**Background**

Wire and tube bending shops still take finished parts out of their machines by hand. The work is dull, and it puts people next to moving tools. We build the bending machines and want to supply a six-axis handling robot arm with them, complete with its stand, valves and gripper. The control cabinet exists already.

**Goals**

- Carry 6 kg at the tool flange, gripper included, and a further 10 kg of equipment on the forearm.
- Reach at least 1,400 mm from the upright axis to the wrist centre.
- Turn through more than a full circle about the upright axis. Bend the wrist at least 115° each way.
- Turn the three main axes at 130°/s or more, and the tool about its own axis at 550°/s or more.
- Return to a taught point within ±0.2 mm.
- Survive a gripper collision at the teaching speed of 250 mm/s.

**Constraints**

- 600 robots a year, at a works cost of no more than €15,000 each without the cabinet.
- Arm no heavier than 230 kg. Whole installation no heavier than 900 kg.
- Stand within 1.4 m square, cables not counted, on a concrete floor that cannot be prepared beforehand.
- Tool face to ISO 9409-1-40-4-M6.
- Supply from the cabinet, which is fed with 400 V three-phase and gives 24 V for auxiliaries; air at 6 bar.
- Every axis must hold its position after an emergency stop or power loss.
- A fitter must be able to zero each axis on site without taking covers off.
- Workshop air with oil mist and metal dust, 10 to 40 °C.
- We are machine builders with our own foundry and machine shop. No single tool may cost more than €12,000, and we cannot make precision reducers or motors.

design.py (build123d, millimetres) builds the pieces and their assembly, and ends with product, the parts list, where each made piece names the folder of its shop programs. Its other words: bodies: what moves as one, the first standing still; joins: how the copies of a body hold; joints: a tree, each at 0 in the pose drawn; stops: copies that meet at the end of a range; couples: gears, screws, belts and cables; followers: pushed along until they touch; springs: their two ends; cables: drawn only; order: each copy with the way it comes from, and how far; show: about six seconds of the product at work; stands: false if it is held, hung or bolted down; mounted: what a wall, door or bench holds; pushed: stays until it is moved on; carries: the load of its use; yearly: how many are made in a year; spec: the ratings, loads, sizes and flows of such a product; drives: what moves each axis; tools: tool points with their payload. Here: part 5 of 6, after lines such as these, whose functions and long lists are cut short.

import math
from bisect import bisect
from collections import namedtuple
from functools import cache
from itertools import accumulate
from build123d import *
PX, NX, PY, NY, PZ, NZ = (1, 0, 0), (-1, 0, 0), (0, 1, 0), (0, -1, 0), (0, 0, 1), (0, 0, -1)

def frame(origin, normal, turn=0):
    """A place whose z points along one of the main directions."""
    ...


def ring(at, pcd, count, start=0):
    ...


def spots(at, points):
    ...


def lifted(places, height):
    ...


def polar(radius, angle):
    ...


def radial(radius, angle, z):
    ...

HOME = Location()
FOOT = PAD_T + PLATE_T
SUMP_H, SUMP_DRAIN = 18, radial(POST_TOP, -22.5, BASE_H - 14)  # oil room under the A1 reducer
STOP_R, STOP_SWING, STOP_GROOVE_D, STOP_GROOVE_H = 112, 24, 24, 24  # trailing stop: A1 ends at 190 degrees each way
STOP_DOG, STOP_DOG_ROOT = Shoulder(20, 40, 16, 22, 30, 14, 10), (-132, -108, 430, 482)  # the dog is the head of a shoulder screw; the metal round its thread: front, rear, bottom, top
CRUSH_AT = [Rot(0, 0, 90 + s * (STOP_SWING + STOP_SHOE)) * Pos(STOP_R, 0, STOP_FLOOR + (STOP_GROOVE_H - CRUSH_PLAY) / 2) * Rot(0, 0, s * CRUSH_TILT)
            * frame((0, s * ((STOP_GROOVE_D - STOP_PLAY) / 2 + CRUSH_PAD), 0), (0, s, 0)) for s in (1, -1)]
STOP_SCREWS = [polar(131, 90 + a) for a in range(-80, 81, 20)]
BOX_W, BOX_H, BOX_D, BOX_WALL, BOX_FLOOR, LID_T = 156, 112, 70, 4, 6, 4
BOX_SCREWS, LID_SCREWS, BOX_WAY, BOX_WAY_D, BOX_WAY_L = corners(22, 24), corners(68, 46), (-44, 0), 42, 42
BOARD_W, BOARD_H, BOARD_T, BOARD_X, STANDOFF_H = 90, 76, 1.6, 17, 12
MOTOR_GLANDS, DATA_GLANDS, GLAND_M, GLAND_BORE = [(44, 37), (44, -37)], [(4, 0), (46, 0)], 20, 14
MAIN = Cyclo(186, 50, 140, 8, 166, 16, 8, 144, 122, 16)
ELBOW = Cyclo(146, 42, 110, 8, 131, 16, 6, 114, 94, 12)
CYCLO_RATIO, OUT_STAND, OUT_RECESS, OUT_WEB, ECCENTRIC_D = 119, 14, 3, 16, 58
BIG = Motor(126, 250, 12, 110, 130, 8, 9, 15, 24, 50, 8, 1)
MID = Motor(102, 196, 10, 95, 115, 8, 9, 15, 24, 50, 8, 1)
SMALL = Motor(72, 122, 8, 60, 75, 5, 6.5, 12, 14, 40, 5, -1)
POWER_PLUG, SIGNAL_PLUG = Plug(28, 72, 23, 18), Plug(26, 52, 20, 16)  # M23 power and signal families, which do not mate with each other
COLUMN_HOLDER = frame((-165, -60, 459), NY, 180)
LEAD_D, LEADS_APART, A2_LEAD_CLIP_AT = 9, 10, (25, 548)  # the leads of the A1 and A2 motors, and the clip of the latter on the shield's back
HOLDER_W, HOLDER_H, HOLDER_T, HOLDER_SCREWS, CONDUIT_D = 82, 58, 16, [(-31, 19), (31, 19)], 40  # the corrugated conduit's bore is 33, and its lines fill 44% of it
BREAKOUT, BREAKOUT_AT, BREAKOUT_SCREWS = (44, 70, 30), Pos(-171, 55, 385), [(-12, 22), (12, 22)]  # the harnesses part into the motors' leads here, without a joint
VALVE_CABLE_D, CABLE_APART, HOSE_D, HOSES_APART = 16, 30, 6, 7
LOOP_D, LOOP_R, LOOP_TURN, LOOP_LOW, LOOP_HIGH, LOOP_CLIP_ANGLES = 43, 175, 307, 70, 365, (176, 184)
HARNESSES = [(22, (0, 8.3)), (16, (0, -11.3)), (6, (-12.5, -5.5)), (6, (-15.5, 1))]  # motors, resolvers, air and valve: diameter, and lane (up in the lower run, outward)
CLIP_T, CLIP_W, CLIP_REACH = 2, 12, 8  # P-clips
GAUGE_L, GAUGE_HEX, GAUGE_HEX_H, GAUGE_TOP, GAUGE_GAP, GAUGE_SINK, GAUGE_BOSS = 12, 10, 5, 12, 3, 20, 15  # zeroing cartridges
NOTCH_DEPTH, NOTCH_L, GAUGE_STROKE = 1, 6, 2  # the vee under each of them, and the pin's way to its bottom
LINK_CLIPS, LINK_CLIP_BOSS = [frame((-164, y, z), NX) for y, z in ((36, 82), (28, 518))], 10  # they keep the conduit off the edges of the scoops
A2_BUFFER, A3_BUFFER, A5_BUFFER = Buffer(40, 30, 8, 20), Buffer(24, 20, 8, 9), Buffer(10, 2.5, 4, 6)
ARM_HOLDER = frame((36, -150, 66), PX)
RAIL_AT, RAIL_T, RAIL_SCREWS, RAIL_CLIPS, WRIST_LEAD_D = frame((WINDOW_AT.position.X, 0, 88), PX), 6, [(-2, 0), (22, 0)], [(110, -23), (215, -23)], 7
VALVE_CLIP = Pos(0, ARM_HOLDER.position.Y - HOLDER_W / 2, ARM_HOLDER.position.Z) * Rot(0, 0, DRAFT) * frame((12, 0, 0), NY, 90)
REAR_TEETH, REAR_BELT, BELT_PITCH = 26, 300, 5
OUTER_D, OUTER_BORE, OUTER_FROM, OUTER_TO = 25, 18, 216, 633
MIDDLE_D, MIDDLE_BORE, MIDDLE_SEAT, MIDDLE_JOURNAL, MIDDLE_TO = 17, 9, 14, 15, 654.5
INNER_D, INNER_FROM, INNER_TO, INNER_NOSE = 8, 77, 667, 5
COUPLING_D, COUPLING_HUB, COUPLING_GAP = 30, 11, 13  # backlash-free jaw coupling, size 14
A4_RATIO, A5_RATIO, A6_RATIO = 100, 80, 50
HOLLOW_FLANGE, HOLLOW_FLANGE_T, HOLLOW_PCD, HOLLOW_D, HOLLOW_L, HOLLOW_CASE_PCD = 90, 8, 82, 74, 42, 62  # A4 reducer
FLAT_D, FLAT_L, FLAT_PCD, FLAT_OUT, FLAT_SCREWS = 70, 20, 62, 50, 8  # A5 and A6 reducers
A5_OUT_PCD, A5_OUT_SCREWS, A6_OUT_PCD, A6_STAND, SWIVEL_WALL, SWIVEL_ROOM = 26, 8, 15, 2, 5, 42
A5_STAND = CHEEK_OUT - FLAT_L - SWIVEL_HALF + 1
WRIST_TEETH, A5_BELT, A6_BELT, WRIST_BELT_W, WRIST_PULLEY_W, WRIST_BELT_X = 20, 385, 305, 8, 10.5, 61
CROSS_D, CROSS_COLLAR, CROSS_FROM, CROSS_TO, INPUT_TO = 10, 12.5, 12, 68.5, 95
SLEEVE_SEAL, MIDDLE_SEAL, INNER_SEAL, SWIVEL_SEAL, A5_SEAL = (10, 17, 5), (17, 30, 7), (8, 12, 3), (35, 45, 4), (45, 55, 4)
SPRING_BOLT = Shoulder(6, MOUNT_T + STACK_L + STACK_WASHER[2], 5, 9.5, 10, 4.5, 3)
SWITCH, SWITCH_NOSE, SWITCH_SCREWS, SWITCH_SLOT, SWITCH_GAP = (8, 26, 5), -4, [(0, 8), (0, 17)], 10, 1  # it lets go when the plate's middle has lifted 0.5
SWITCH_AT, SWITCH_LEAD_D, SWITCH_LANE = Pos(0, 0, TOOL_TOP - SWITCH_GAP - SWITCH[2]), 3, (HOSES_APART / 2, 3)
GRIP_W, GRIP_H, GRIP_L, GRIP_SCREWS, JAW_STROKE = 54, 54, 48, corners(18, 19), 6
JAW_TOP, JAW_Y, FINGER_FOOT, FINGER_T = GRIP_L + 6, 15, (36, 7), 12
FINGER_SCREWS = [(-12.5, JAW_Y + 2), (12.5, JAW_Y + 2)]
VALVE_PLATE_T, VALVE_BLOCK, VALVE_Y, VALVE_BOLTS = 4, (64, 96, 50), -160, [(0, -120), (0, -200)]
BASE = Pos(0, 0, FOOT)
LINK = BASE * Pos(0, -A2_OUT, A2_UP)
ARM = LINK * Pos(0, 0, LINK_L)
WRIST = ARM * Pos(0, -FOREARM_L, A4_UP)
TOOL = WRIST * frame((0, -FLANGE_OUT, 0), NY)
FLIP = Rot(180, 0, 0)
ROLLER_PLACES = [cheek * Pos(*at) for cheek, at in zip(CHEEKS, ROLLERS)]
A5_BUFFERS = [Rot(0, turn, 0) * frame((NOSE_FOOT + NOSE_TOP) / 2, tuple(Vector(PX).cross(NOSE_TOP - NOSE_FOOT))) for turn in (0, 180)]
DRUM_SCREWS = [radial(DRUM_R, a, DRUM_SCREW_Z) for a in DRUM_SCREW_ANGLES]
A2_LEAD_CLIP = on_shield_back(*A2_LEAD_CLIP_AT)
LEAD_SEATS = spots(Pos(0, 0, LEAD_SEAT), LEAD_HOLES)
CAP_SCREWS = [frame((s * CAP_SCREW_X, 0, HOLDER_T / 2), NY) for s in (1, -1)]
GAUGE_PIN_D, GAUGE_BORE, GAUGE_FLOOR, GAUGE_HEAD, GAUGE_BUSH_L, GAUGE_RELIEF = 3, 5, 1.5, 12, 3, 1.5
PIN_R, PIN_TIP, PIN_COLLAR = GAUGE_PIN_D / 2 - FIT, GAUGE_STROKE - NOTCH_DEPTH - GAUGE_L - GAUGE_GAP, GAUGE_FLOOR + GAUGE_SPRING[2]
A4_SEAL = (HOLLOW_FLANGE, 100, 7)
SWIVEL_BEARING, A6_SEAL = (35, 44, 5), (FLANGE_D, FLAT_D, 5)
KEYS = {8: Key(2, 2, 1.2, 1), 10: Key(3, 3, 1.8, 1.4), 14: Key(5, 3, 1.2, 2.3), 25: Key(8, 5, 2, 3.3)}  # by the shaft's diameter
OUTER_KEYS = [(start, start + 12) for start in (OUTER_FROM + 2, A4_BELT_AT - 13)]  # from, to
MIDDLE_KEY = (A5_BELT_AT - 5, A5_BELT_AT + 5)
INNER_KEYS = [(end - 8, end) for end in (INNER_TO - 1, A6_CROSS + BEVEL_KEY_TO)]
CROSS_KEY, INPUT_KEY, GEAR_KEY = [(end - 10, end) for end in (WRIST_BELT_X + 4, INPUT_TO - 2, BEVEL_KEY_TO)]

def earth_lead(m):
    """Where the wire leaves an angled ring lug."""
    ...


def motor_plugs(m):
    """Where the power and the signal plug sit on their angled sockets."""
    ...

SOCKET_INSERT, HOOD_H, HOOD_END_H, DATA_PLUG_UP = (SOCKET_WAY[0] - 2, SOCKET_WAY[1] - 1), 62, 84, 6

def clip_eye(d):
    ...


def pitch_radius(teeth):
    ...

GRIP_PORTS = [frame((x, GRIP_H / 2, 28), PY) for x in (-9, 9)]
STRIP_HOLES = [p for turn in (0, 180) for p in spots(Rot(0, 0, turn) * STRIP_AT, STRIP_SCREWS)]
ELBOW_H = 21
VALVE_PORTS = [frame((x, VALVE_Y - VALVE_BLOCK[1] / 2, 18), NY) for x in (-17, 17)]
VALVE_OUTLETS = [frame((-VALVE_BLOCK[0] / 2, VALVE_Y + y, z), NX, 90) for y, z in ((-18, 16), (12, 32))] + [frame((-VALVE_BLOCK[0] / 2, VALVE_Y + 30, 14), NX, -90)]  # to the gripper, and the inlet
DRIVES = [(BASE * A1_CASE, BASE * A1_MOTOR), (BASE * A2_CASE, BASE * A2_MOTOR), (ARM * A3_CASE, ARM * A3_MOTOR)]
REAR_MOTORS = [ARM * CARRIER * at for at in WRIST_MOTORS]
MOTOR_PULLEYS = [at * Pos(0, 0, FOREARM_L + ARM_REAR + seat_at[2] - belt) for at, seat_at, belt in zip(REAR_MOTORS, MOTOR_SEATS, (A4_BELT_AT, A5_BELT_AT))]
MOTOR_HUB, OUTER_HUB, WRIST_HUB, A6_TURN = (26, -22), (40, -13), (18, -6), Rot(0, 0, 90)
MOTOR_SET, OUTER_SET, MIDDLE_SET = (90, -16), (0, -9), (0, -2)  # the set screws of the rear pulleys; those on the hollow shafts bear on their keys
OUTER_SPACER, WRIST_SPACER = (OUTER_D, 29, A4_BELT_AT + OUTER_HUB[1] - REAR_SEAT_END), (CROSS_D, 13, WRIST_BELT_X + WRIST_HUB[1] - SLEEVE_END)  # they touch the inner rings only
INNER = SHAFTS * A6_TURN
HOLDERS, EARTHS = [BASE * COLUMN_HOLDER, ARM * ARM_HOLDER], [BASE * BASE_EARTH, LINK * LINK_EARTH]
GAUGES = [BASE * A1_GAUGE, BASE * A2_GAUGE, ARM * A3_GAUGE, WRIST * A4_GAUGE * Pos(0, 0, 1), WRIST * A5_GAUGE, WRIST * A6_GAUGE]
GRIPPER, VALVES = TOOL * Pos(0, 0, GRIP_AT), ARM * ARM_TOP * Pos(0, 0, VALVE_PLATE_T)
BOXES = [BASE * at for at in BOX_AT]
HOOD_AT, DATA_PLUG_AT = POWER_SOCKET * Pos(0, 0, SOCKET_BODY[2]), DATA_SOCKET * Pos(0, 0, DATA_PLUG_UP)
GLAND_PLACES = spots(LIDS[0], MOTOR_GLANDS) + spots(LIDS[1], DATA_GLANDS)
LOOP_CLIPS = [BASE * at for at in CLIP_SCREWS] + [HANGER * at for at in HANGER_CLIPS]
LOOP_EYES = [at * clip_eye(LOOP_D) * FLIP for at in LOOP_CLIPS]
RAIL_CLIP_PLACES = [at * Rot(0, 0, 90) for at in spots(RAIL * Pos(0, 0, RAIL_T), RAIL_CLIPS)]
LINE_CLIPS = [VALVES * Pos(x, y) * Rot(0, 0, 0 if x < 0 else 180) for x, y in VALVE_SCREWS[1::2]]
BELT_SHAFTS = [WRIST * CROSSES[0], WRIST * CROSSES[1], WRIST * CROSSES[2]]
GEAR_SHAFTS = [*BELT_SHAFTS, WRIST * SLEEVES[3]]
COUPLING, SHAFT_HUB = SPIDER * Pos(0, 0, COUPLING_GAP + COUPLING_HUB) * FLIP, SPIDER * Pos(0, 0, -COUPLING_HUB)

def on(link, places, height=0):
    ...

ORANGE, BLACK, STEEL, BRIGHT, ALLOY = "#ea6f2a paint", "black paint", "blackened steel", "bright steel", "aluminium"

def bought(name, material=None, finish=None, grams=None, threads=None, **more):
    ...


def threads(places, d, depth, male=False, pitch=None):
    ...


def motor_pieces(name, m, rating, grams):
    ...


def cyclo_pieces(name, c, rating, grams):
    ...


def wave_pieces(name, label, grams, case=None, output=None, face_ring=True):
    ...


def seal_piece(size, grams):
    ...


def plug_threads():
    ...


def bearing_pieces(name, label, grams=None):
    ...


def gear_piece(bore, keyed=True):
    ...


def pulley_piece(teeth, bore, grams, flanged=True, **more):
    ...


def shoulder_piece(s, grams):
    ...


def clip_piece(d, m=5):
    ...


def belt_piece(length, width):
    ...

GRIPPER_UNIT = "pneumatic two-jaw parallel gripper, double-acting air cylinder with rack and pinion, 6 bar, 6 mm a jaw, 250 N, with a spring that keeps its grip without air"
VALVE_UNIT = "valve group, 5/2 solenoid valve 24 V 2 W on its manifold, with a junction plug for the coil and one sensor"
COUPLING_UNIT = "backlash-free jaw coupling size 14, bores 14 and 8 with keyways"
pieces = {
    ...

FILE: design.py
    "Base earth lug": bought("angled ring cable lug M8, 16 mm2", "copper", "tin", 14), "Link earth lug": bought("angled ring cable lug M5, 4 mm2", "copper", "tin", 3),
    **{f"{name} earth washer": bought(f"toothed lock washer DIN 6798 M{m}", "spring steel", "zinc steel") for name, m in (("Base", 8), ("Link", 5))},
    "Harness breakout": bought("moulded cable breakout with two fixing holes; the cores run through it uncut", "PA6", "black plastic", 110),
    "Adapter O-ring": bought("O-ring 136 x 2", "rubber NBR", "black rubber", 2), "Grommet": bought("slit rubber strain-relief grommet, 38 hole, for two cables of 9", "rubber", "black rubber", 13),
    "Conduit grommet": bought("slit rubber strain-relief grommet, 38 hole, for a conduit of 16", "rubber", "black rubber", 12),
    "Conduit insert": bought(f"slit rubber clamp insert for corrugated conduit {CONDUIT_D}", "rubber", "black rubber", 7),
    "Loop insert": bought(f"slit rubber strain-relief insert {LOOP_D}, for cables of 22, 16, 6 and 6", "rubber", "black rubber", 15),
    "Air union": bought("bulkhead hose union M20 x 1.5 with clamp nuts, 14 hose to 6 tube", "brass", "chrome", 55, threads([HOME], GLAND_M, 9, True, 1.5)),
    "Blanking plug": bought("blanking plug M20 x 1.5 with seal", "brass", "chrome", 30, threads([HOME], GLAND_M, 9, True, 1.5)),
    "A5 buffer": bought("polyurethane buffer 10 x 2.5 with M4 stud", "rubber", "#34383a rubber", 1, threads([HOME], 4, 6, True)), "Guide bush": bought("oil-filled sintered bronze bush 8 x 10 x 10", "bronze", "bronze", 2),
    "Conduit clip": clip_piece(CONDUIT_D), "Loop clip": clip_piece(LOOP_D), "Lead clip": clip_piece(2 * LEAD_D), "Rail clip": clip_piece(3 * WRIST_LEAD_D),
    "Valve conduit clip": clip_piece(VALVE_CABLE_D), "Line clip": clip_piece(HOSE_D, 6),
    **{f"Tensioner {part}": bought("eccentric belt tension roller 30 x 10 on a sealed bearing", "steel", BRIGHT, grams) for part, grams in (("stud", 14), ("roller", 36))},
    "Stop dog": shoulder_piece(STOP_DOG, 205), "Set screw": bought("ISO4026 M4x6"), "Short set screw": bought("ISO4026 M4x4"),
    "Pinion washer": bought("heavy washer 9 x 32 x 3", "steel", STEEL, 17), "Stop buffer": bought("polyurethane push-in buffer 20 x 6 for a 13 hole", "rubber", "#d8c040 rubber", 2),
    **{name: bought(f"polyurethane buffer {b.d} x {b.length} with M{b.m} stud", "rubber", "#34383a rubber", grams, threads([HOME], b.m, b.stud, True)) for name, b, grams in (("A2 buffer", A2_BUFFER, 62), ("Buffer", A3_BUFFER, 20))},
    "Oil plug": bought("magnetic screw plug M8 x 1 with sealing ring", "steel", "zinc steel", 7, plug_threads()),
    "Gauge spring": bought("compression spring, 0.3 wire, 4.2 outside, 5 coils, 9 free and 6.5 fitted", "spring steel", BRIGHT, 0.1), "Gauge bush": bought("solid bronze bush 3 x 5 x 3", "bronze", "bronze", 0.3),
    "Gauge cap": bought("protective screw cap M8 x 1", "HDPE", "black plastic", 0.5, threads([Pos(0, 0, GAUGE_TOP)], 8, GAUGE_TOP - GAUGE_HEX_H, pitch=1)),
    "Standoff": bought("hexagon standoff M3 x 12, male and female", "brass", "brass", 2, threads([HOME], 3, 5, True) + threads([Pos(0, 0, STANDOFF_H)], 3, 7)),
    "Base socket": bought("rectangular connector size 16 B, bulkhead housing with clip-in modules, 830 V 16 A, 36 poles and earth", "aluminium", "grey steel", 260),
    "Base plug": bought("rectangular connector size 16 B, hood with M32 gland and clip-in modules, 830 V 16 A, 36 poles and earth", "aluminium", "grey steel", 380),
    "Data socket": bought("circular flange socket M23, signal, 17 poles", "brass", "chrome", 45), "Data plug": bought("circular cable plug M23, signal, 17 poles", "brass", "chrome", 90),
    "Gland": bought("cable gland M20 x 1.5 for 10 to 14 mm", "brass", "chrome", 40, threads([HOME], GLAND_M, 9, True, 1.5)),
    "Gland nut": bought("gland lock nut M20 x 1.5", "brass", "chrome", 6, threads([Pos(0, 0, 4)], GLAND_M, 4, pitch=1.5)),
    "Cable bush": bought("slit rubber sealing bush, 42 hole, for lines of 22, 6 and 6", "rubber", "black rubber", 19), "Resolver bush": bought("slit rubber sealing bush, 42 hole, for a cable of 16", "rubber", "black rubber", 21), "Cable tie": bought("cable tie 4.8 x 200", "PA6", "white plastic", 1, flexible=True),
    "Hose tie": bought("cable tie 2.5 x 100", "PA6", "white plastic", 0.3, flexible=True),
    "Motor plug": bought("circular cable plug M23, power, 6 poles, 630 V AC, 850 V DC, 28 A", "brass", "chrome", 130), "Resolver plug": bought("circular cable plug M23, signal, 12 poles", "brass", "chrome", 90),
    **cyclo_pieces("Main reducer", MAIN, 1080, 10500), **cyclo_pieces("Elbow reducer", ELBOW, 460, 4900),
    **motor_pieces("Main motor", BIG, "11 N m, 22 peak, 3200 rpm, 8 A", 12400), **motor_pieces("Elbow motor", MID, "4.5 N m, 10 peak, 3200 rpm, 3.5 A", 6400), **motor_pieces("Wrist motor", SMALL, "0.8 N m, 2.2 peak, 6000 rpm, 1.4 A", 2000),
    **wave_pieces("A4 reducer", f"strain wave reducer, hollow unit 20, {A4_RATIO} to 1, 40 N m, with crossed roller bearing", 1150, case=threads(ring(Pos(0, 0, HOLLOW_L), HOLLOW_CASE_PCD, 8, 22.5), 4, 8)),
    **wave_pieces("A5 reducer", f"strain wave reducer, flat unit 20 with input shaft, {A5_RATIO} to 1, 24 N m, with crossed roller bearing", 580, output=threads(ring(Pos(0, 0, FLAT_L + A5_STAND), A5_OUT_PCD, A5_OUT_SCREWS), 4, 7.5)),
    **wave_pieces("A6 reducer", f"strain wave reducer, flat unit 20 with drive pin, {A6_RATIO} to 1, 17 N m, with crossed roller bearing", 480, output=threads(ring(Pos(0, 0, FLAT_L + A6_STAND), A6_OUT_PCD, 4), 5, 7.5), face_ring=False),
    **bearing_pieces("Rear bearing", "BEARING 6805"), **bearing_pieces("Middle bearing", "BEARING 6003"), **bearing_pieces("Nose bearing", "BEARING 625"), **bearing_pieces("Sleeve bearing", "BEARING 6800"),
    **bearing_pieces("Swivel bearing", "ball bearing 6707, 35 x 44 x 5", 15), "Needle bearing": bought("drawn-cup needle bearing HK 15 x 20 x 12", "bearing steel", BRIGHT, 6),
    "A4 seal": seal_piece(A4_SEAL, 14), "A5 seal": seal_piece(A5_SEAL, 4), "A6 seal": seal_piece(A6_SEAL, 12), "Swivel seal": seal_piece(SWIVEL_SEAL, 3), "Sleeve seal": seal_piece(SLEEVE_SEAL, 1),
    "Middle seal": seal_piece(MIDDLE_SEAL, 5), "Inner seal": seal_piece(INNER_SEAL, 0.3), "Sleeve O-ring": bought("O-ring 31.5 x 2", "rubber FKM", "black rubber", 0.6),
    **{name: bought(f"shim ring DIN 988 {size}", "spring steel", BRIGHT) for name, size in (("Gear shim", "10 x 16 x 0.5"), ("Middle shim", "14 x 20 x 2"), ("Inner shim", "8 x 14 x 0.5"), ("Spring washer", "6 x 12 x 1"))},
    "Mitre gear": gear_piece(CROSS_D), "Middle gear": gear_piece(MIDDLE_SEAT, False), "Inner gear": gear_piece(INNER_D),
    "Motor pulley": pulley_piece(REAR_TEETH, SMALL.shaft, 55, False, threads=threads([radial(MOTOR_HUB[0] / 2, *MOTOR_SET)], 4, 6)),
    "Outer pulley": pulley_piece(REAR_TEETH, OUTER_D, 40, threads=threads([radial(OUTER_HUB[0] / 2, *OUTER_SET)], 4, 4.2)),
    "Middle pulley": pulley_piece(REAR_TEETH, MIDDLE_SEAT, 38, threads=threads([radial(pitch_radius(REAR_TEETH) - 2.4, *MIDDLE_SET)], 4, 9)),
    "Wrist pulley": pulley_piece(WRIST_TEETH, CROSS_D, 18), **{f"A{k} pulley": pulley_piece(WRIST_TEETH, CROSS_D, 17, False) for k in (5, 6)},
    **{f"{name} spacer": bought("spacer ring {} x {} x {:g}".format(*size), "steel", BRIGHT) for name, size in (("Outer", OUTER_SPACER), ("Wrist", WRIST_SPACER))},
    "Rear belt": belt_piece(REAR_BELT, 10), "A5 belt": belt_piece(A5_BELT, WRIST_BELT_W), "A6 belt": belt_piece(A6_BELT, WRIST_BELT_W),

    **{name: bought(COUPLING_UNIT, "aluminium", ALLOY, grams, threads([radial(COUPLING_D / 2, 90, COUPLING_HUB / 2)], 4, (COUPLING_D - bore) / 2)) for name, bore, grams in (("Coupling", SMALL.shaft, 21), ("Coupling hub", INNER_D, 24))},
    "Coupling spider": bought(COUPLING_UNIT, "TPU", "red plastic", 5),
    **{f"{name} key": bought(f"parallel key DIN 6885-{part} A {KEYS[d].width} x {KEYS[d].height} x {end - start:g}", "steel", BRIGHT)
       for name, part, d, (start, end) in (("Outer", 3, OUTER_D, OUTER_KEYS[0]), ("Middle", 3, MIDDLE_SEAT, MIDDLE_KEY), ("Inner", 1, INNER_D, INNER_KEYS[0]), ("Cross", 1, CROSS_D, CROSS_KEY))},
    **{f"{name} circlip": bought(f"external circlip DIN 471 {d}", "spring steel", STEEL, flexible=True) for name, d in (("Outer", OUTER_D), ("Bearing", MIDDLE_D), ("Middle", MIDDLE_SEAT), ("Cross", CROSS_D), ("Inner", INNER_D))},
    "Spring stack": bought("stack of 27 disc springs DIN 2093 B 12.5 in series, 22.95 free and 19 fitted, 180 N", "spring steel", STEEL, 9.8),
    "Trip switch": bought("flat inductive proximity switch 8 x 26 x 5, 24 V PNP, closed within 1.5 mm of any metal, with moulded lead", "PBT-GF30", "black plastic", 3),
    "Spring bolt": shoulder_piece(SPRING_BOLT, 10), "Locating pin": bought("ball-ended locating pin 6, shank 4 x 8", "steel", BRIGHT, 2),
    "Gripper body": bought(GRIPPER_UNIT, "aluminium", "#3c3e38 paint", 330, threads(spots(FLIP, GRIP_SCREWS), 5, 10) + threads(GRIP_PORTS, 5, 5) + threads(STRIP_HOLES, 4, 6)),
    "Gripper strip": bought("switch bracket for the parallel gripper", "steel", BRIGHT, 8), "Strip screw": bought("ISO7380 M4x6"),
    "Base jaw": bought(GRIPPER_UNIT, "steel", BRIGHT, 55, threads(spots(Pos(0, 0, JAW_TOP), FINGER_SCREWS), 4, JAW_TOP - GRIP_L)),
    "Air elbow": bought("push-in elbow M5 for 6 mm tube", "brass", "chrome", 6, threads([HOME], 5, 4, True)),
    "Valve block": bought(VALVE_UNIT, "aluminium", ALLOY, 650, threads(VALVE_PORTS, 10, 8) + threads(VALVE_OUTLETS, 5, 5)), "Valve coil": bought(VALVE_UNIT, "PA6", "#55585a plastic", 70), "Valve plug": bought(VALVE_UNIT, "PA6", "orange plastic", 20),
    "Silencer": bought("sintered silencer M10", "bronze", "brass", 12, threads([HOME], 10, 7, True)),
}


def n(name, first=1, last=None):
    return [f"{name}-{k}" for k in range(first, (last or first) + 1)]


def each(names, k=1):
    return [f"{name}-{k}" for name in names.split(", ")]


def stator(name, k=1):
    return [f"{name} {part}-{k}" for part in ("housing", "winding", "brake", "resolver", "O-ring") if f"{name} {part}" in pieces]


def cyclo_case(name, k=1):
    return [f"{name} {part}-{k}" for part in ("case", "rear bearing", "front bearing", "O-ring")]


def cyclo_output(name, k=1):
    return [f"{name} {part}-{k}" for part in ("output", "face ring", "rim ring") if f"{name} {part}" in pieces]


def cyclo_unit(name, k=1):
    return cyclo_case(name, k) + cyclo_output(name, k) + n(f"{name} eccentric", k)


def gauge(k):
    return each("Gauge cartridge, Gauge bush, Gauge cap", k)


def main_rotor(k):
    name, j = ("Main", k) if k < 3 else ("Elbow", 1)
    return each(f"{name} motor rotor, {name} reducer eccentric", j) + each("Pinion, Pinion washer, Pinion screw", k)


def plugs(first, last=None):
    return n("Motor plug", first, last) + n("Resolver plug", first, last)


def wave_unit(axis):
    return [f"{name}-1" for name in pieces if name.startswith(f"A{axis} reducer")]


def shaft_pulley(k):
    return n("Wrist pulley", k) if k < 3 else n("A6 pulley")


def gear_shaft(k):
    return each("Mitre gear, Gear shim, Cross key, Cross circlip", k) + n("Cross key", k + 4) + n("Set screw", k + 3) + n("Sleeve bearing inner", 2 * k - 1, 2 * k) + (each("Cross shaft, Wrist spacer", k) + shaft_pulley(k) if k < 4 else n("Input shaft"))


bodies = {
    "base": n("Base"),
    "trailing stop": n("Trailing stop"),
    "column": each("Column, Motor adapter, Adapter O-ring, Harness breakout, Harness bracket, Stop dog, Conduit holder, Conduit insert, Holder cap, Conduit grommet, Lead clip, Clip screw") + cyclo_output("Main reducer") + n("Grommet", 1, 2)
    + n("Breakout screw", 1, 2) + n("Bracket screw", 1, 2) + n("Loop clip", 3, 4) + n("Loop insert", 2) + n("Bracket clip screw", 1, 2) + n("Holder cap screw", 1, 2)
    + n("Adapter screw", 1, 8) + n("Output screw", 1, 16) + n("Output washer", 1, 16) + stator("Main motor", 1) + stator("Main motor", 2)
    + cyclo_case("Main reducer", 2) + n("Main case screw", 17, 32) + n("Motor screw", 1, 8) + plugs(1, 2) + n("Oil plug", 1, 3) + gauge(1) + gauge(2) + n("Holder screw", 1, 2) + n("Cable tie", 3),
    "link arm": each("Link arm, Link earth lug, Link earth washer, Link earth screw") + cyclo_output("Elbow reducer") + cyclo_output("Main reducer", 2) + n("Output screw", 17, 44) + n("Output washer", 17, 44)
    + n("A2 buffer", 1, 2) + n("Conduit clip", 1, 2) + n("Clip screw", 2, 3) + n("Cable tie"),
    "forearm": each("Forearm, Motor carrier, Belt gasket, Belt cover, Wrist housing, A4 seal, A4 reducer case, Rear bearing outer, Valve plate, Valve block, Valve coil, Valve plug") + cyclo_case("Elbow reducer") + n("Elbow case screw", 1, 16)
    + stator("Elbow motor") + stator("Wrist motor", 1) + stator("Wrist motor", 2) + stator("Wrist motor", 3) + n("Motor screw", 9, 12) + n("Wrist motor screw", 1, 12) + plugs(3, 6) + n("Oil plug", 4, 5)
    + n("Buffer", 1, 2) + gauge(3) + gauge(4) + each("Conduit holder, Conduit insert, Holder cap", 2) + n("Holder screw", 3, 4) + n("Holder cap screw", 3, 4)
    + each("Lead rail, Valve conduit clip") + n("Rail screw", 1, 2) + n("Rail clip", 1, 2) + n("Clip screw", 4, 6) + n("Line clip", 1, 2) + n("Wrist motor washer", 1, 12) + n("Carrier screw", 1, 6) + n("Rear belt", 1, 2) + n("Wrist screw", 1, 4) + n("A4 case screw", 1, 8)
    + n("Forearm pin", 1, 2) + n("Carrier pin") + n("Belt cover screw", 1, 2) + n("Valve plate screw", 1, 4) + n("Valve screw", 1, 2) + n("Silencer", 1, 2) + n("Air elbow", 3, 5) + n("Cable tie", 2) + n("Hose tie", 1, 5),
    "wrist body": each("Wrist body, A4 reducer output, Middle bearing outer, Nose bearing outer, A5 belt, A6 belt, A5 reducer case, Swivel bearing inner") + n("A4 output screw", 1, 12) + n("Wrist cover", 1, 2) + n("Cover gasket", 1, 2)
    + n("Cover screw", 1, 12) + n("Gear sleeve", 1, 3) + n("Sleeve screw", 1, 12) + n("Sleeve bearing outer", 1, 6) + n("Flat case screw", 1, 8) + gauge(5)
    + n("Tensioner stud", 1, 2) + n("Tensioner screw", 1, 2) + n("A5 buffer", 1, 2) + each("A4 reducer face ring, Middle seal, A5 seal") + n("Sleeve seal", 1, 3) + n("Sleeve O-ring", 1, 3) + n("Wrist plug", 1, 2),
    "A5 roller": n("Tensioner roller"), "A6 roller": n("Tensioner roller", 2),
    "swivel": each("Swivel housing, A5 reducer output, Swivel bearing outer, A6 reducer case, A6 seal") + n("A5 output screw", 1, A5_OUT_SCREWS) + n("Gear sleeve", 4) + n("Sleeve screw", 13, 16) + n("Sleeve bearing outer", 7, 8)
    + n("Flat case screw", 9, 16) + gauge(6) + each("A5 reducer face ring, Swivel seal") + each("Sleeve seal, Sleeve O-ring", 4) + n("Wrist plug", 3, 4),
    "flange": each("Tool flange, A6 reducer output, Flange pin, Shim, Tool adapter, Gripper plate, Gripper body, Trip switch") + n("Switch screw", 1, 2) + n("Gripper strip", 1, 2) + n("Air elbow", 1, 2) + n("Locating pin", 1, 2)
    + [c for name in ("Flange screw", "Tool screw", "Spring stack", "Spring washer", "Spring bolt", "Gripper screw", "Strip screw") for c in n(name, 1, 4)],
    "upper jaw": each("Base jaw, Finger") + n("Finger screw", 1, 2) + n("Finger pin", 1, 2), "lower jaw": each("Base jaw, Finger", 2) + n("Finger screw", 3, 4) + n("Finger pin", 3, 4),
    "A1 rotor": main_rotor(1), "A2 rotor": main_rotor(2), "A3 rotor": main_rotor(3),
    "A4 rotor": each("Wrist motor rotor, Motor pulley, Set screw"), "A5 rotor": each("Wrist motor rotor, Motor pulley, Set screw", 2),
    "outer shaft": each("Outer shaft, Outer pulley, A4 reducer input, Outer spacer, Rear bearing inner, Needle bearing") + n("Short set screw", 2) + n("Outer key", 1, 2) + n("Outer circlip", 1, 2),
    "middle shaft": each("Middle shaft, Middle pulley, Middle circlip, Bearing circlip, Middle bearing inner, Middle gear, Middle shim, Short set screw, Inner seal, Middle key") + n("Set screw", 10) + n("Guide bush", 1, 2),
    "inner shaft": each("Inner shaft, Inner gear, Inner shim, Inner circlip, Nose bearing inner, Coupling, Coupling spider, Coupling hub") + n("Inner key", 1, 2) + each("Wrist motor rotor, Set screw", 3) + n("Set screw", 8, 9),
    "A5 cross shaft": gear_shaft(1), "A6 cross shaft": gear_shaft(2), "A6 centre shaft": gear_shaft(3), "A6 input": gear_shaft(4) + n("A6 reducer input"),
    "A5 input": each("A5 reducer input, A5 pulley") + n("Cross circlip", 5),
    **{f"A{k} gauge pin": n("Gauge pin", k) for k in range(1, 7)},
}


def hinge(name, parent, child, at, axis, travel=None):
    return {"name": name, "type": "hinge", "on": parent, "moves": child, "at": list(at.position), "axis": axis, **({"range": travel} if travel else {})}


def spinner(name, parent, at, axis):
    return hinge(name, parent, name, at, axis)


def out_of(at):
    """The way that a place's z points."""
    return [round(v, 5) for v in Plane(at).z_dir]


def couple(follower, driver, between, **how):
    return {"follows": follower, "drive": driver, "between": between, **how}


GAUGE_HOSTS = list(zip(range(1, 7), ("column", "column", "forearm", "forearm", "wrist body", "swivel"), GAUGES))
joints = [
    hinge("A1", "base", "column", BASE, PZ, [-185, 185]), hinge("A2", "column", "link arm", LINK, PX, [-55, 115]), hinge("A3", "link arm", "forearm", ARM, PX, [-210, 70]),
    hinge("A4", "forearm", "wrist body", WRIST, PY, [-350, 350]), hinge("A5", "wrist body", "swivel", WRIST, PX, [-130, 130]), hinge("A6", "swivel", "flange", WRIST, PY, [-350, 350]),
    {"name": "grip", "type": "slide", "on": "flange", "moves": "upper jaw", "at": list(GRIPPER.position), "axis": PZ, "range": [0, JAW_STROKE]},
    {"name": "lower jaw", "type": "slide", "on": "flange", "moves": "lower jaw", "at": list(GRIPPER.position), "axis": NZ, "range": [0, JAW_STROKE]},
    hinge("trailing stop", "base", "trailing stop", BASE, PZ, [-STOP_SWING, STOP_SWING]),
    spinner("A1 rotor", "column", BASE, PZ), spinner("A2 rotor", "column", LINK, PX), spinner("A3 rotor", "forearm", ARM, PX),
    spinner("outer shaft", "forearm", WRIST, PY), spinner("A4 rotor", "forearm", REAR_MOTORS[0], PY), spinner("A5 rotor", "forearm", REAR_MOTORS[1], PY),
    spinner("middle shaft", "wrist body", WRIST, PY), spinner("inner shaft", "wrist body", WRIST, PY), spinner("A5 cross shaft", "wrist body", BELT_SHAFTS[0], PX), spinner("A5 input", "wrist body", WRIST, PX),
    spinner("A6 cross shaft", "wrist body", BELT_SHAFTS[1], PX), spinner("A6 centre shaft", "swivel", WRIST, PX), spinner("A6 input", "swivel", WRIST, PY),
    spinner("A5 roller", "wrist body", WRIST * ROLLER_PLACES[0], PX), spinner("A6 roller", "wrist body", WRIST * ROLLER_PLACES[1], PX),
    *[{"name": f"A{k} gauge pin", "type": "slide", "on": host, "moves": f"A{k} gauge pin", "at": list(at.position), "axis": out_of(at * FLIP), "range": [0, GAUGE_STROKE]} for k, host, at in GAUGE_HOSTS],
]
springs = [{"copy": f"Gauge spring-{k}", "from": [host, list((at * Pos(0, 0, GAUGE_FLOOR)).position)], "to": [f"A{k} gauge pin", list((at * Pos(0, 0, PIN_COLLAR)).position)]} for k, host, at in GAUGE_HOSTS]

# The wrist's trains run through the axes before them: A4 also turns the A5 and A6 motors, and A5 the A6 motor, which the controller makes good. Each is given for its own axis
couples = [
    couple("A1 rotor", "A1", ["Main reducer eccentric-1", "Main reducer output-1"], ratio=-CYCLO_RATIO - 1, unit=True),
    couple("A2 rotor", "A2", ["Main reducer eccentric-2", "Main reducer output-2"], ratio=-CYCLO_RATIO, unit=True),
    couple("A3 rotor", "A3", ["Elbow reducer eccentric-1", "Elbow reducer output-1"], ratio=CYCLO_RATIO, unit=True),
    couple("outer shaft", "A4", ["A4 reducer input-1", "A4 reducer output-1"], ratio=-A4_RATIO, unit=True),
    couple("A4 rotor", "outer shaft", ["Motor pulley-1", "Outer pulley-1"], belt="Rear belt-1"),
    couple("A5 input", "A5", ["A5 reducer input-1", "A5 reducer output-1"], ratio=-A5_RATIO, unit=True),
    couple("A5 cross shaft", "A5 input", ["Wrist pulley-1", "A5 pulley-1"], belt="A5 belt-1"),
    couple("middle shaft", "A5 cross shaft", ["Middle gear-1", "Mitre gear-1"], ratio=-1),
    couple("A5 rotor", "middle shaft", ["Motor pulley-2", "Middle pulley-1"], belt="Rear belt-2"),
    couple("A6 input", "A6", ["A6 reducer input-1", "A6 reducer output-1"], ratio=-A6_RATIO, unit=True),
    couple("A6 centre shaft", "A6 input", ["Mitre gear-3", "Mitre gear-4"], ratio=-1),
    couple("A6 cross shaft", "A6 centre shaft", ["Wrist pulley-2", "A6 pulley-1"], belt="A6 belt-1"),
    couple("inner shaft", "A6 cross shaft", ["Inner gear-1", "Mitre gear-2"], ratio=1),
    couple("A5 roller", "A5 input", ["Tensioner roller-1", "A5 pulley-1"], belt="A5 belt-1", crossed=True),
    couple("A6 roller", "A6 centre shaft", ["Tensioner roller-2", "A6 pulley-1"], belt="A6 belt-1", crossed=True),
    couple("lower jaw", "grip", ["Base jaw-2", "Base jaw-1"], ratio=1, unit=True),
]


def drive(joint, motor, k, rated, peak, speed, **more):
    return {"joint": joint, "by": each(f"{motor} housing, {motor} rotor", k), "rated": rated, "peak": peak, "speed": speed, "brake": True, **more}


# A1 to A3: the motor's torque through its reducer at 80%. A4 to A6: the reducer's rating, which is less than the motor gives through it at 65%.
drives = [
    drive("A1", "Main motor", 1, 1040, 2100, 152), drive("A2", "Main motor", 2, 1040, 2100, 152), drive("A3", "Elbow motor", 1, 425, 920, 152),
    drive("A4", "Wrist motor", 1, 40, 82, 250), drive("A5", "Wrist motor", 2, 24, 51, 355, **{"with": "A4"}), drive("A6", "Wrist motor", 3, 17, 39, 660, **{"with": "A4"}),  # A6 turns with A5 too
    # The payload is the robot's rating at its flange, gripper included. This gripper's friction holds parts of up to about 2 kg at full speed.
    {"joint": "grip", "by": ["Gripper body-1", "Base jaw-1"], "rated": 250, "peak": 250, "speed": 200},
]

def pressed(host, *copies):
    return [[copy, host, "press"] for copy in copies]


MOTOR_HOUSINGS = n("Main motor housing", 1, 2) + n("Elbow motor housing") + n("Wrist motor housing", 1, 3)
joins = [
    *pressed("Floor plate-1", *each("Foot pin, Foot diamond pin")), *pressed("Column-1", *n("Grommet", 1, 2), "Conduit grommet-1"), *pressed("Forearm-1", *n("Forearm pin", 1, 2), "Carrier pin-1"),
    *pressed("Tool flange-1", "Flange pin-1"), *pressed("Tool adapter-1", *n("Locating pin", 1, 2)),
    *[[*each("Stop buffer, Stop sleeve", k), "press"] for k in (1, 2)], *pressed("Connector box-1", "Cable bush-1"), *pressed("Connector box-2", "Resolver bush-1"),
    *pressed("Wrist housing-1", "A4 seal-1"), *pressed("Wrist body-1", "A5 seal-1"), *pressed("Swivel housing-1", "A6 seal-1", "Swivel seal-1"), *pressed("A4 reducer output-1", "Middle seal-1"),
    *[[*each("Sleeve seal, Gear sleeve", k), "press"] for k in range(1, 5)],
    *pressed("Outer shaft-1", "Needle bearing-1", "Rear bearing inner-1"), *pressed("Middle shaft-1", *n("Guide bush", 1, 2), "Inner seal-1", "Middle bearing inner-1"),
    *[join for k, shaft in enumerate(n("Cross shaft", 1, 3) + n("Input shaft")) for join in pressed(shaft, *n("Sleeve bearing inner", 2 * k + 1, 2 * k + 2))],
    *[[*each("Gauge bush, Gauge cartridge", k), "glue"] for k in range(1, 7)],  # retaining compound: a press fit would swell the thread round the bush
    ["Middle gear-1", "Middle shaft-1", "glue"],  # retaining compound, once its shim is chosen
    *[[*each("Conduit insert, Conduit holder", k), "clamp"] for k in (1, 2)], *[[f"Loop insert-{k}", f"Loop clip-{2 * k - 1}", "clamp"] for k in (1, 2)],
    ["Rear bearing outer-1", "Forearm-1", "glue"], ["Nose bearing inner-1", "Inner shaft-1", "glue"], ["Nose bearing outer-1", "Wrist body-1", "glue"],  # retaining compound: a press fit would loosen in warm aluminium
    # plugs are pushed on and locked by their screw rings or levers
    *pressed("Base socket-1", "Base plug-1"), *pressed("Data socket-1", "Data plug-1"), *[join for k, housing in enumerate(MOTOR_HOUSINGS, 1) for join in pressed(housing, *plugs(k))],
]


def put(copies, way=PZ, travel=60):
    return {"put": [copies] if isinstance(copies, str) else copies, "from": list(way), "travel": travel}


def group(name, *steps):
    return {"group": name, "steps": list(steps)}


def first(copies):
    return {"put": [copies] if isinstance(copies, str) else copies}


def across(at):
    return [round(v, 5) for v in Plane(at).x_dir]


def back(way):
    return [-v for v in way]


def bearing(name, k=1):
    return each(f"{name} inner, {name} outer", k)


def belt(name):
    """An endless belt is hung on its flanged pulley, slid onto the plain one and tensioned afterwards"""
    return {"put": [name], "in_place": "wound"}


def main_motor(k):
    """A main motor gets its pinion, is plugged and goes in."""
    name, j, at = ("Main motor", k, DRIVES[k - 1][1]) if k < 3 else ("Elbow motor", 1, DRIVES[2][1])
    way = out_of(at)
    return [group(f"A{k} motor", first(stator(name, j) + n(f"{name} rotor", j)), put(n("Pinion", k), way), put(n("Pinion washer", k), way), put(n("Pinion screw", k), way), put(plugs(k), way, 20)),
            put(f"@A{k} motor", back(way), 140), put(n("Motor screw", 4 * k - 3, 4 * k), back(way), 280)]


def wrist_motor(k):
    at = COUPLING if k == 3 else MOTOR_PULLEYS[k - 1]
    return [group(f"A{k + 3} motor", first(stator("Wrist motor", k) + n("Wrist motor rotor", k)), put(n("Coupling") if k == 3 else n("Motor pulley", k), NY), put(n("Set screw", k), out_of(at * radial(0, 90, 0)), 20),
                  put(plugs(k + 3), PY, 20)), put(f"@A{k + 3} motor", PY, 200), put(n("Wrist motor washer", 4 * k - 3, 4 * k), PY, 200), put(n("Wrist motor screw", 4 * k - 3, 4 * k), PY, 200)]


def sleeve_group(k):
    """A mitre gear on its shaft, in two bearings and a seal in its sleeve. Each bearing is pressed on by its inner ring against the backed shaft; the outer rings slide into the sleeve."""
    at = GEAR_SHAFTS[k - 1]
    way = out_of(at)
    return [group(f"gear shaft {k}", first(n("Cross shaft", k) if k < 4 else n("Input shaft")), put(bearing("Sleeve bearing", 2 * k - 1), way, 80), put(n("Gear shim", k), back(way), 30),
                  put(n("Cross key", k + 4), across(at), 20), put(n("Mitre gear", k), back(way), 30), put(n("Set screw", k + 3), out_of(at * radial(0, 90, 0)), 20)),
            group(f"sleeve {k}", first(n("Gear sleeve", k)), put(n("Sleeve O-ring", k), back(way), 40), put(n("Sleeve seal", k), way, 30), put(f"@gear shaft {k}", back(way), 100),
                  put(bearing("Sleeve bearing", 2 * k), way), put(n("Wrist spacer" if k < 4 else "Cross circlip", k), way), put(n("Cross key", k), across(at), 20))]


def sleeve_in(k):
    way = out_of(GEAR_SHAFTS[k - 1])
    return [put(f"@sleeve {k}", way, 130), put(n("Sleeve screw", 4 * k - 3, 4 * k), way, 90), *([put(shaft_pulley(k), way), put(n("Cross circlip", k), way)] if k < 4 else [])]


def gauge_group(k):
    return group(f"gauge {k}", first(n("Gauge cartridge", k)), *[put(copy, out_of(GAUGES[k - 1]), 40) for copy in each("Gauge spring, Gauge pin, Gauge bush, Gauge cap", k)])


def gauge_in(k):
    return put(f"@gauge {k}", out_of(GAUGES[k - 1]), 50 if k == 4 else 90)


def loop_end(k, way, screw):
    """The two clips of the A1 loop on the post (1) or on the bracket (2), the first round its insert."""
    clips, eye = LOOP_CLIPS[2 * k - 2:2 * k], LOOP_EYES[2 * k - 2]
    return [group(f"loop end {k}", first(n("Loop clip", 2 * k - 1)), put(n("Loop insert", k), out_of(eye), 30)), put(f"@loop end {k}", way), put(n("Loop clip", 2 * k), way),
            *[put(n(screw, j), out_of(at), 30) for j, at in enumerate(clips, 1)]]


def holder_on(k):
    at = HOLDERS[k - 1]
    side = out_of(at * CAP_SCREWS[0])
    return [put(n("Conduit holder", k), side if k == 1 else out_of(at), 70), put(n("Holder screw", 2 * k - 1, 2 * k), out_of(at), 40), put(n("Conduit insert", k), side), put(n("Holder cap", k), side),
            put(n("Holder cap screw", 2 * k - 1, 2 * k), side)]


def output_screws_in(start, end, way, travel):
    return [put(n(name, start, end), way, travel) for name in ("Output washer", "Output screw")]


order = [
    first(n("Pad", 1, 4)), put("Floor plate-1"), put(n("Pad screw", 1, 4), PZ, 90), put(each("Foot pin, Foot diamond pin")), put("Base-1"), put(n("Foot washer", 1, 3)), put(n("Foot bolt", 1, 3), PZ, 80),
    *[step for k, at in enumerate(CRUSH_AT, 1) for step in (group(f"stop {k}", first(n("Stop sleeve", k)), put(n("Stop buffer", k), out_of(at * FLIP), 20)), put(f"@stop {k}"))],
    put("Trailing stop-1"), put("Stop cover-1"), put(n("Stop screw", 1, len(STOP_SCREWS))), put("Drain plug-1", out_of(SUMP_DRAIN), 20),
    put(cyclo_unit("Main reducer")), put(n("Main case screw", 1, 16), PZ, 90),
    *loop_end(1, PZ, "Post clip screw"),
    put("Base earth lug-1", PY), put("Base earth washer-1", PY), put("Base earth screw-1", PY),
    put(n("Connector box", 1, 2), PY), put(n("Box screw", 1, 8), PY, 90), put(each("Cable bush, Resolver bush"), PY, 110), put(n("Standoff", 1, 4), PY, 90), put("Resolver board-1", PY, 80), put(n("Board screw", 1, 4), PY, 80), put(n("Box gasket", 1, 2), PY),
    *[step for k, lid, other in ((1, "Motor lid", "Air union"), (2, "Box lid", "Blanking plug"))
      for step in (group(f"lid {k}", first(n(lid)), put(n("Gland", k) + n(other), PY), put(n("Gland nut", 2 * k - 1, 2 * k), NY)), put(f"@lid {k}", PY))],
    put(n("Lid screw", 1, 8), PY), put(each("Base socket, Data socket"), PY), put(n("Socket screw", 1, 4) + n("Data socket screw", 1, 4), PY), put(each("Base plug, Data plug"), PY),
    *[gauge_group(k) for k in range(1, 7)],
    group("column", first("Column-1"), put("Stop dog-1", NZ, 100), gauge_in(1), gauge_in(2), put("Oil plug-1", PX), put(n("Oil plug", 2, 3), PX), put(n("Grommet", 1, 2) + n("Conduit grommet")),
          *holder_on(1), put("Lead clip-1", PY, 30), put("Clip screw-1", out_of(A2_LEAD_CLIP), 30), put("Harness breakout-1", NZ), put(n("Breakout screw", 1, 2), NZ),
          put("Harness bracket-1", NZ), put(n("Bracket screw", 1, 2), NZ, 30), *loop_end(2, NZ, "Bracket clip screw")),
    put("@column", PZ, 240), *output_screws_in(1, 16, PZ, 70), group("adapter", first("Motor adapter-1"), put("Adapter O-ring-1", NZ, 20)), put("@adapter"), put(n("Adapter screw", 1, 8)), *main_motor(1),
    put(cyclo_unit("Main reducer", 2), NX), put(n("Main case screw", 17, 32), NX, 90), *main_motor(2),
    group("link arm", first("Link arm-1"), put("A2 buffer-1", PY), put("A2 buffer-2", NY)), put("@link arm", NX, 80), *output_screws_in(17, 32, NX, 160),
    put("Link earth lug-1", NX, 160), put("Link earth washer-1", NX, 160), put("Link earth screw-1", NX, 160),
    *sleeve_group(1), *sleeve_group(2), *sleeve_group(3), *sleeve_group(4),
    group("inner shaft", first("Inner shaft-1"), put("Inner circlip-1", NY, 70), put("Inner shim-1", NY, 70), put("Inner key-2", across(INNER), 20), put("Inner gear-1", NY, 70),
          put("Set screw-8", out_of(INNER * radial(0, 90, 0)), 20), put(bearing("Nose bearing"), NY, 20)),
    group("middle shaft", first("Middle shaft-1"), put("Guide bush-1", NY, 40), put("Guide bush-2", PY, 80), put("Inner seal-1", PY, 20), put("Bearing circlip-1", NY, 50), put(bearing("Middle bearing"), NY, 40),
          put("Middle shim-1", NY, 30), put("Middle gear-1", NY, 30), put("Short set screw-1", PX, 20)),
    group("A4 reducer", first(wave_unit(4)), put("Middle seal-1", NY, 30)),
    group("outer shaft", first("Outer shaft-1"), put("Outer key-1", PX, 20), put("Outer circlip-1", PY, 50), put("Needle bearing-1", PY, 30)),
    group("wrist housing", first("Wrist housing-1"), put("A4 seal-1", NY, 30), gauge_in(4)),
    group("swivel", first("Swivel housing-1"), put(bearing("Swivel bearing"), NX, 30), put("Swivel seal-1", NX, 30), put("Wrist plug-3", PZ, 20), put("Wrist plug-4", NZ, 20)),
    group("tool flange", first("Tool flange-1"), put("Flange pin-1", NY, 20)),
    group("wrist", first("Wrist body-1"), *[put(n("A5 buffer", k + 1), out_of(at), 20) for k, at in enumerate(A5_BUFFERS)], put("Wrist plug-1", PZ, 20), put("Wrist plug-2", NZ, 20), put("A5 seal-1", PX, 40),
          put("@inner shaft", PY, 130), put("@middle shaft", PY, 530), put("@A4 reducer", PY, 500), put(n("A4 output screw", 1, 12), PY),
          put("@wrist housing", PY, 490), put(n("A4 case screw", 1, 8), PY, 100), put("@outer shaft", PY, 460), put("@swivel", NY, 100),
          put(wave_unit(5), PX), put(n("Flat case screw", 1, 8), PX), put(n("A5 output screw", 1, A5_OUT_SCREWS), NX, 100), put("A5 pulley-1", PX), put("Cross circlip-5", PX),
          *sleeve_in(1), *sleeve_in(2), *sleeve_in(3), *sleeve_in(4), put(wave_unit(6), NY), put(n("Flat case screw", 9, 16), NY),
          put("@tool flange", NY), put(n("Flange screw", 1, 4), NY), put("A6 seal-1", NY), gauge_in(5), gauge_in(6), belt("A5 belt-1"), belt("A6 belt-1"),
          *[step for k, way in ((1, PX), (2, NX)) for step in (put(each("Tensioner stud, Tensioner roller", k), way, 30), put(n("Tensioner screw", k), way, 30))],
          put("Cover gasket-1", PX), put("Wrist cover-1", PX), put(n("Cover screw", 1, 6), PX), put("Cover gasket-2", NX), put("Wrist cover-2", NX), put(n("Cover screw", 7, 12), NX)),
    group("forearm", first("Forearm-1"), put("Buffer-1", PY), put("Buffer-2", NY), put(each("Forearm pin, Carrier pin"), PY, 20), put("Forearm pin-2", NY, 20), gauge_in(3), put(n("Oil plug", 4, 5), PX), *holder_on(2),
          put("Valve conduit clip-1", out_of(VALVE_CLIP), 30), put("Clip screw-6", out_of(VALVE_CLIP), 30),
          put(cyclo_unit("Elbow reducer"), NX, 80), put(n("Elbow case screw", 1, 16), NX, 80)),
    put("@forearm", PX, 80), *output_screws_in(33, 44, NX, 90), *main_motor(3), put(n("Conduit clip", 1, 2), NX, 70), put(n("Clip screw", 2, 3), NX, 70),
    put("@wrist", NY, 400), put(n("Wrist screw", 1, 2), NY, 450), put(n("Wrist screw", 3, 4), NY, 40),
    put(bearing("Rear bearing"), PY, 80), put("Outer spacer-1", PY, 70), put("Outer key-2", PX, 8), put("Outer pulley-1", PY, 70), put("Outer circlip-2", PY), put("Short set screw-2", PX, 20), belt("Rear belt-1"),
    put("Middle key-1", PX, 6), put("Middle pulley-1", PY), put("Middle circlip-1", PY), put("Set screw-10", PX, 20), belt("Rear belt-2"), put("Inner key-1", across(INNER), 6),
    put("Coupling hub-1", PY, 30), put("Set screw-9", out_of(INNER * radial(0, 90, 0)), 20), put("Coupling spider-1", PY, 30), put("Motor carrier-1", PY, 90), put(n("Carrier screw", 1, 6), PY, 90),
    *wrist_motor(1), *wrist_motor(2), *wrist_motor(3), put("Belt gasket-1", PX), put("Belt cover-1", PX), put(n("Belt cover screw", 1, 2), PX),  # a hand lays each belt on its motor's pulley through the window
    put("Lead rail-1", PX), put(n("Rail screw", 1, 2), PX), put(n("Rail clip", 1, 2), PX), put(n("Clip screw", 4, 5), PX),
    put("Valve plate-1"), put(n("Line clip", 1, 2)), put(n("Valve plate screw", 1, 4)), put(each("Valve block, Valve coil, Valve plug")), put(n("Valve screw", 1, 2), PZ, 80), put(n("Silencer", 1, 2), NY, 20), put(n("Air elbow", 3, 5), NX, 20),
    put("Shim-1", NY), put("Tool adapter-1", NY), put(n("Tool screw", 1, 4), NY), put(n("Locating pin", 1, 2), NY, 20), put("Trip switch-1", NY, 20), put(n("Switch screw", 1, 2), NY, 20),
    group("gripper", first(n("Gripper body") + n("Base jaw", 1, 2)), put("Gripper strip-1", PX), put(n("Strip screw", 1, 2), PX), put("Gripper strip-2", NX), put(n("Strip screw", 3, 4), NX),
          put("Gripper plate-1", PY), put(n("Gripper screw", 1, 4), PY), put(n("Finger pin", 1, 4), NY, 20), put(n("Finger", 1, 2), NY),
          put(n("Finger screw", 1, 4), NY, 90), put(n("Air elbow", 1, 2), PZ, 20)),
    put("@gripper", NY), put(n("Spring stack", 1, 4), NY), put(n("Spring washer", 1, 4), NY), put(n("Spring bolt", 1, 4), NY), {"put": n("Cable tie", 1, 3) + n("Hose tie", 1, 5), "in_place": "tied"},
    {"put": ["Drum cover-1"], "in_place": "wound"}, put(n("Seam screw", 1, 2), PX, 20), put(n("Seam nut", 1, 2), NX, 20), *[put(n("Drum screw", k + 1), out_of(at), 25) for k, at in enumerate(DRUM_SCREWS)],
]


def cable(d, finish, *legs):
    """Each leg is a body and its points. At a place the cable runs along z; at a plain point it heads from neighbour to neighbour."""
    stops = [(body, p) for body, *points in legs for p in points]
    at = [p.position if isinstance(p, Location) else Vector(p) for _, p in stops]
    through = []
    for k, (body, p) in enumerate(stops):
        way = Plane(p).z_dir if isinstance(p, Location) else sum(((b - a).normalized() for a, b in zip(at[max(k - 1, 0):k + 1], at[max(k, 1):k + 2])), Vector())
        through.append([body, [round(v, 1) for v in at[k]], [round(v, 3) for v in way.normalized()]])
    return {"d": d, "finish": finish, "through": through}


def heading(point, way):
    return Plane(point, z_dir=way).location


def level(point, way):
    """A place on a level run, with y up."""
    return Plane(point, Vector(PZ).cross(Vector(way)), way).location


def ahead(at, distance):
    return at * Pos(0, 0, distance)


def routed(radius, start, *between):
    """From place to place in straight runs, whose corners are rounded."""
    points, places = [p.position if isinstance(p, Location) else Vector(p) for p in (start, *between)], [start]
    for a, p, b in zip(points, points[1:], points[2:]):
        u, v = (p - a).normalized(), (b - p).normalized()
        half = math.radians(u.get_angle(v)) / 2
        reach = radius * math.tan(half)
        places += [heading(p - u * reach, u), heading(p + (v - u).normalized() * radius * (1 / math.cos(half) - 1), u + v), heading(p + v * reach, v)]
    return [*places, between[-1]]


def turn_back(start, end, radius, past):
    """A U from a place into a plug that points the same way."""
    apex = max(start.position.Y, end.position.Y) + past
    return routed(radius, start, *[ahead(at, apex - at.position.Y) for at in (start, end)], into(end))


def in_lane(places, lane):
    return [at * Pos(*lane) for at in places]


def round_base(radius, angle, z, way=1, rise=0):
    return heading((*polar(radius, angle), z), (*polar(way, angle + 90), rise))


def breakout(x, y, z, way):
    return BASE * BREAKOUT_AT * heading((x, y, z), way)


def through_gland(k):
    return [GLAND_PLACES[k] * Pos(0, 0, -9), GLAND_ENDS[k]]


def on_loop(angle, turn):
    """A place of the A1 loop, so far round its U from where that stands."""
    rise = (LOOP_HIGH - LOOP_LOW) / 2
    down, on = polar(1, turn)
    angle += math.degrees(rise * on / LOOP_R)
    way = Vector(*polar(down, angle + 90), on)
    return BASE * Plane((*polar(LOOP_R, angle), LOOP_LOW + rise * (1 - down)), Vector(*polar(1, angle)).cross(way), way).location


def a1_loop(start, end, lane=(0, 0)):
    """From the clips on the post round it, up in a rolling U, and back to the clips on the column's bracket."""
    low = [LOOP_EYES[1], *[on_loop(a, 0) for a in (215, 260)], *[on_loop(LOOP_TURN, t) for t in (0, 30, 60, 90)]]
    high = [*[on_loop(LOOP_TURN, t) for t in (120, 150, 180)], on_loop(260, 180), LOOP_EYES[3]]
    return [("base", *start, *in_lane(low, lane)), ("column", *in_lane(high, lane), *end)]


def harness(k, start, end):
    """A line from a connector box through the back wall, the loop's hose and its two inserts into the hood."""
    lane = HARNESSES[k][1]
    return a1_loop([*start, LOOP_EYES[0] * Pos(*lane)], [LOOP_EYES[2] * Pos(*lane), *end], lane)


def in_box(k, x, y, z, way=NZ):
    return BOXES[k] * heading((x, y, z), way)


def plug_ends(at, m):
    return [at * p * Pos(0, 0, plug.length) for p, plug in zip(motor_plugs(m), (POWER_PLUG, SIGNAL_PLUG))]


def hose_end(at):
    return at * frame((0, 0, ELBOW_H), PY) * Pos(0, 0, 12)


def into(at):
    return at * FLIP


COLUMN_EXIT, ARM_ENTRY = BASE * COLUMN_HOLDER, ARM * ARM_HOLDER
CONDUIT_END = ARM_ENTRY * Pos(0, 0, HOLDER_T + 4)
HOOD_WAYS = on(BASE, LEAD_SEATS, 7)
A1_LEADS, A2_LEADS, A3_LEADS = [plug_ends(at, m) for (_, at), m in zip(DRIVES, (BIG, BIG, MID))]
WRIST_LEADS = [p for at in REAR_MOTORS for p in plug_ends(at, SMALL)]
VALVE_HOSES, GRIP_HOSES = [hose_end(p) for p in on(VALVES, VALVE_OUTLETS)], [hose_end(p) for p in on(GRIPPER, GRIP_PORTS)]

PLUG_ENDS, GLAND_ENDS = [HOOD_AT * Pos(0, 0, HOOD_END_H), DATA_PLUG_AT * Pos(0, 0, SIGNAL_PLUG.length)], lifted(GLAND_PLACES, 26)
JACKET, GREY, BLUE = "black rubber", "#a9adb0 plastic", "#2f5f8f plastic"
HARNESS_END, BREAKOUT_RISE = (BOX_WAY[0], -4), COLUMN_HOLDER.position.Z - BREAKOUT_AT.position.Z - BREAKOUT[2]
CONDUIT_EYES, EARTH_END = [into(LINK * at * clip_eye(CONDUIT_D)) for at in LINK_CLIPS], EARTHS[1] * earth_lead(5)
# The lines side by side in the conduit, and their ways to it and from it
WRIST_MIDDLE, WRIST_LANES = (3.5, 3.5), [polar(WRIST_LEAD_D, a) for a in (135, 75, 255, 195, 15, 315)]
A3_LANES, AIR_LANE, EARTH_LANE = [(3, -11.5), (-5.5, -9.5)], (-11, 0), (-9, 9)
TO_CONDUIT = [COLUMN_EXIT * Pos(0, BREAKOUT_RISE, -56) * Rot(turn, 0, 0) * Pos(0, -BREAKOUT_RISE) for turn in (90, 45, 0)] + [COLUMN_EXIT]
ALONG_RAIL = [CONDUIT_END * Pos(*WRIST_MIDDLE), level((112, -424, 1474), (1, 1, 0)), *[level((136, y, 1474), PY) for y in (-368, -262)],
              *[level((at * clip_eye(3 * WRIST_LEAD_D)).position, PY) for at in RAIL_CLIP_PLACES]]
A2_EYE, VALVE_EYE = BASE * A2_LEAD_CLIP * clip_eye(2 * LEAD_D), into(ARM * VALVE_CLIP * clip_eye(VALVE_CABLE_D))
AIR_EYE, VALVE_LEAD_EYE = [into(at * clip_eye(HOSE_D)) for at in LINE_CLIPS]
VALVE_CONDUIT_END, VALVE_PLUG_IN = heading((92, -494, 1463), (1, 0.3, 0.35)), VALVES * frame((-18, VALVE_Y + 47, VALVE_BLOCK[2] + 13), PY)
SWITCH_LEAD = TOOL * SWITCH_AT * frame((0, SWITCH_NOSE + SWITCH[1], SWITCH[2] / 2), PY)

# Supply rails, all from the cabinet, which is left out:
#   560 V link of six servo stages on 3 x 400 V, 16 A; 24 V, 4 A for the brakes; 24 V, 1 A for the valve; air at 6 bar;
#   24 V, 0.5 A for the resolver board, which the cabinet's batteries keep up after a mains failure, until the axes stand and the board has stored their turns.
# Motors: each has its own servo stage. A1 and A2 draw 8 A (16 A peak, 2.5 mm2), A3 3.5 A (8 A peak, 1.5 mm2), A4 to A6 1.4 A (4 A peak, 1 mm2):
#   motor cable, rectangular base socket, motor harness (in the A1 hose), breakout, conduit (A3 to A6), power lead, power plug.
#   The harness is threaded whole: its connector modules, unclipped, pass the back wall, and its plugs pass the hood.
# Brakes: 24 V, 0.7 A on A1 and A2, 0.5 A on A3, 0.3 A on A4 to A6, from the cabinet's brake output through two cores of the same leads.
# Resolvers and thermistors: signal plug, signal lead, conduit, breakout, resolver harness, inputs J2 to J7 of the resolver board; its RS-422 line
#   leaves by J1, the round data socket and the data cable; its 24 V come through the upper gland to J1 and the board's 500 mA fuse.
# Valve: a 24 V output of the cabinet, grey cable, lower gland, valve line, grey conduit, valve plug, coil. Air: blue hose, union, air line, conduit, valve block, two hoses, gripper.
# Trip switch: its lead runs with the gripper's hoses to the valve plug, and three cores of the valve line take it to a 24 V input of the cabinet. When it opens, or its lead breaks, the drives stop.
# Earth: a 16 mm2 bond to the base's own screw. The motor cable's earth core goes to the base socket's shell and lid, to the link arm's own screw,
#   and to each motor's case, which earths the column and the forearm.
# Stop: pendant button and fence gate, on two channels, drop the cabinet's contactors; this cuts the servo stages and the brake rail, and the brakes close.
cables = [
    # motor cable, data cable and the resolver board's supply
    cable(22, JACKET, ("base", PLUG_ENDS[0], (75, 510, 165), (240, 410, 140), (345, 190, 105), (335, -20, 92), (290, -215, 91), (200, -410, 91), (122, -580, 96), (50, -700, 60), (-25, -765, 14), (-130, -830, 11))),
    cable(14, JACKET, ("base", PLUG_ENDS[1], (45, 440, 280), (205, 370, 230), (300, 170, 160), (300, -20, 128), (262, -205, 125), (182, -400, 104), (104, -570, 102), (35, -680, 70), (-40, -745, 14), (-140, -810, 9))),
    cable(14, JACKET, ("base", *through_gland(3), (110, 385, 280), (235, 320, 235), (318, 160, 165), (320, -20, 132), (282, -215, 126), (200, -410, 110), (126, -580, 110), (58, -700, 76), (-15, -780, 16), (-120, -846, 7))),
    # valve cable and earth bond
    cable(14, GREY, ("base", *through_gland(1), (60, 400, 228), (-20, 450, 222), (-125, 405, 150), (-190, 330, 104), (-245, 215, 88), (-328, 69, 87), (-426, -8, 87), (-534, -94, 87), (-615, -211, 87), (-719, -361, 25), (-817, -522, 7))),
    cable(14, JACKET, ("base", EARTHS[0] * earth_lead(8), (-100, 330, 132), (-195, 310, 142), (-270, 205, 104), (-340, 79, 88), (-435, 4, 87), (-545, -84, 87), (-628, -203, 87), (-732, -353, 25), (-830, -514, 7))),
    # the air hose, coiled round the base
    cable(14, BLUE, ("base", GLAND_ENDS[0], (30, 490, 122), (-140, 585, 110), (-320, 583, 91), (-449, 463, 87), (-503, 314, 87), (-471, 175, 92), (-405, 15, 103), (-307, -173, 88), (-174, -290, 87), (-22, -318, 87), (107, -285, 87),
                     (215, -190, 87), (275, -50, 87), (270, 140, 87), (130, 305, 89), (-100, 325, 92), (-250, 258, 112), (-312, 135, 110), (-312, -23, 100), (-245, -175, 88), (-133, -270, 87), (6, -295, 87), (143, -245, 89), (245, -110, 100),
                     (262, 90, 102), (140, 290, 102), (-95, 315, 102), (-240, 250, 127), (-300, 116, 125), (-291, -35, 112), (-224, -170, 104), (-129, -250, 102), (9, -282, 102), (144, -235, 106), (238, -100, 115),
                     (255, 90, 150), (185, 235, 135), (60, 312, 110), (-120, 290, 116), (-240, 190, 142), (-281, 53, 138), (-253, -90, 135), (-162, -192, 137), (-41, -236, 138), (101, -214, 135), (215, -137, 135), (257, -40, 140), (253, 78, 168),
                     (185, 215, 185), (130, 340, 150), (115, 480, 92), (110, 620, 84), (108, 740, 20), (105, 860, 7))),
    # the hose of the A1 loop, and in it the motor harness, the resolver harness, the air line and the valve line
    cable(LOOP_D, JACKET, *a1_loop([ahead(LOOP_EYES[1], -CLIP_W)], [ahead(LOOP_EYES[3], CLIP_W)])),
    cable(HARNESSES[0][0], JACKET, *harness(0, [in_box(0, -42, -5, BOX_D - 11), in_box(0, -42, -5, 5), in_box(0, -43, -5, -8, (-0.15, 0, -1)), round_base(175, 121, FOOT + 98, 1, -0.1), round_base(183, 148, FOOT + 83, 1, -0.2)],
                                            [breakout(-10, -BREAKOUT[1] / 2, 13, (0.1, 1, 0.4))])),
    cable(HARNESSES[1][0], GREY, *harness(1, [in_box(1, *HARNESS_END, 32), in_box(1, *HARNESS_END, -14), round_base(164, 119, FOOT + 196, 1, -0.75), round_base(163, 146, FOOT + 113, 1, -1.1)],
                                          [breakout(11, -BREAKOUT[1] / 2, 13, (0.1, 1, 0.4))])),
    cable(HARNESSES[2][0], BLUE, *harness(2, [*routed(18, in_box(0, *MOTOR_GLANDS[0], BOX_D + 12), in_box(0, *MOTOR_GLANDS[0], 40), in_box(0, -36, 11, 30), in_box(0, -36, 11, -28)), round_base(166, 124, FOOT + 73, 1, -0.2), round_base(169, 150, FOOT + 62)],
                                          [heading((-162, -45, 472), (0, 1, 0.8)), heading((-156, -22, 508), (0.05, 0, 1)), COLUMN_EXIT * Pos(*AIR_LANE, -6), COLUMN_EXIT * Pos(*AIR_LANE)])),
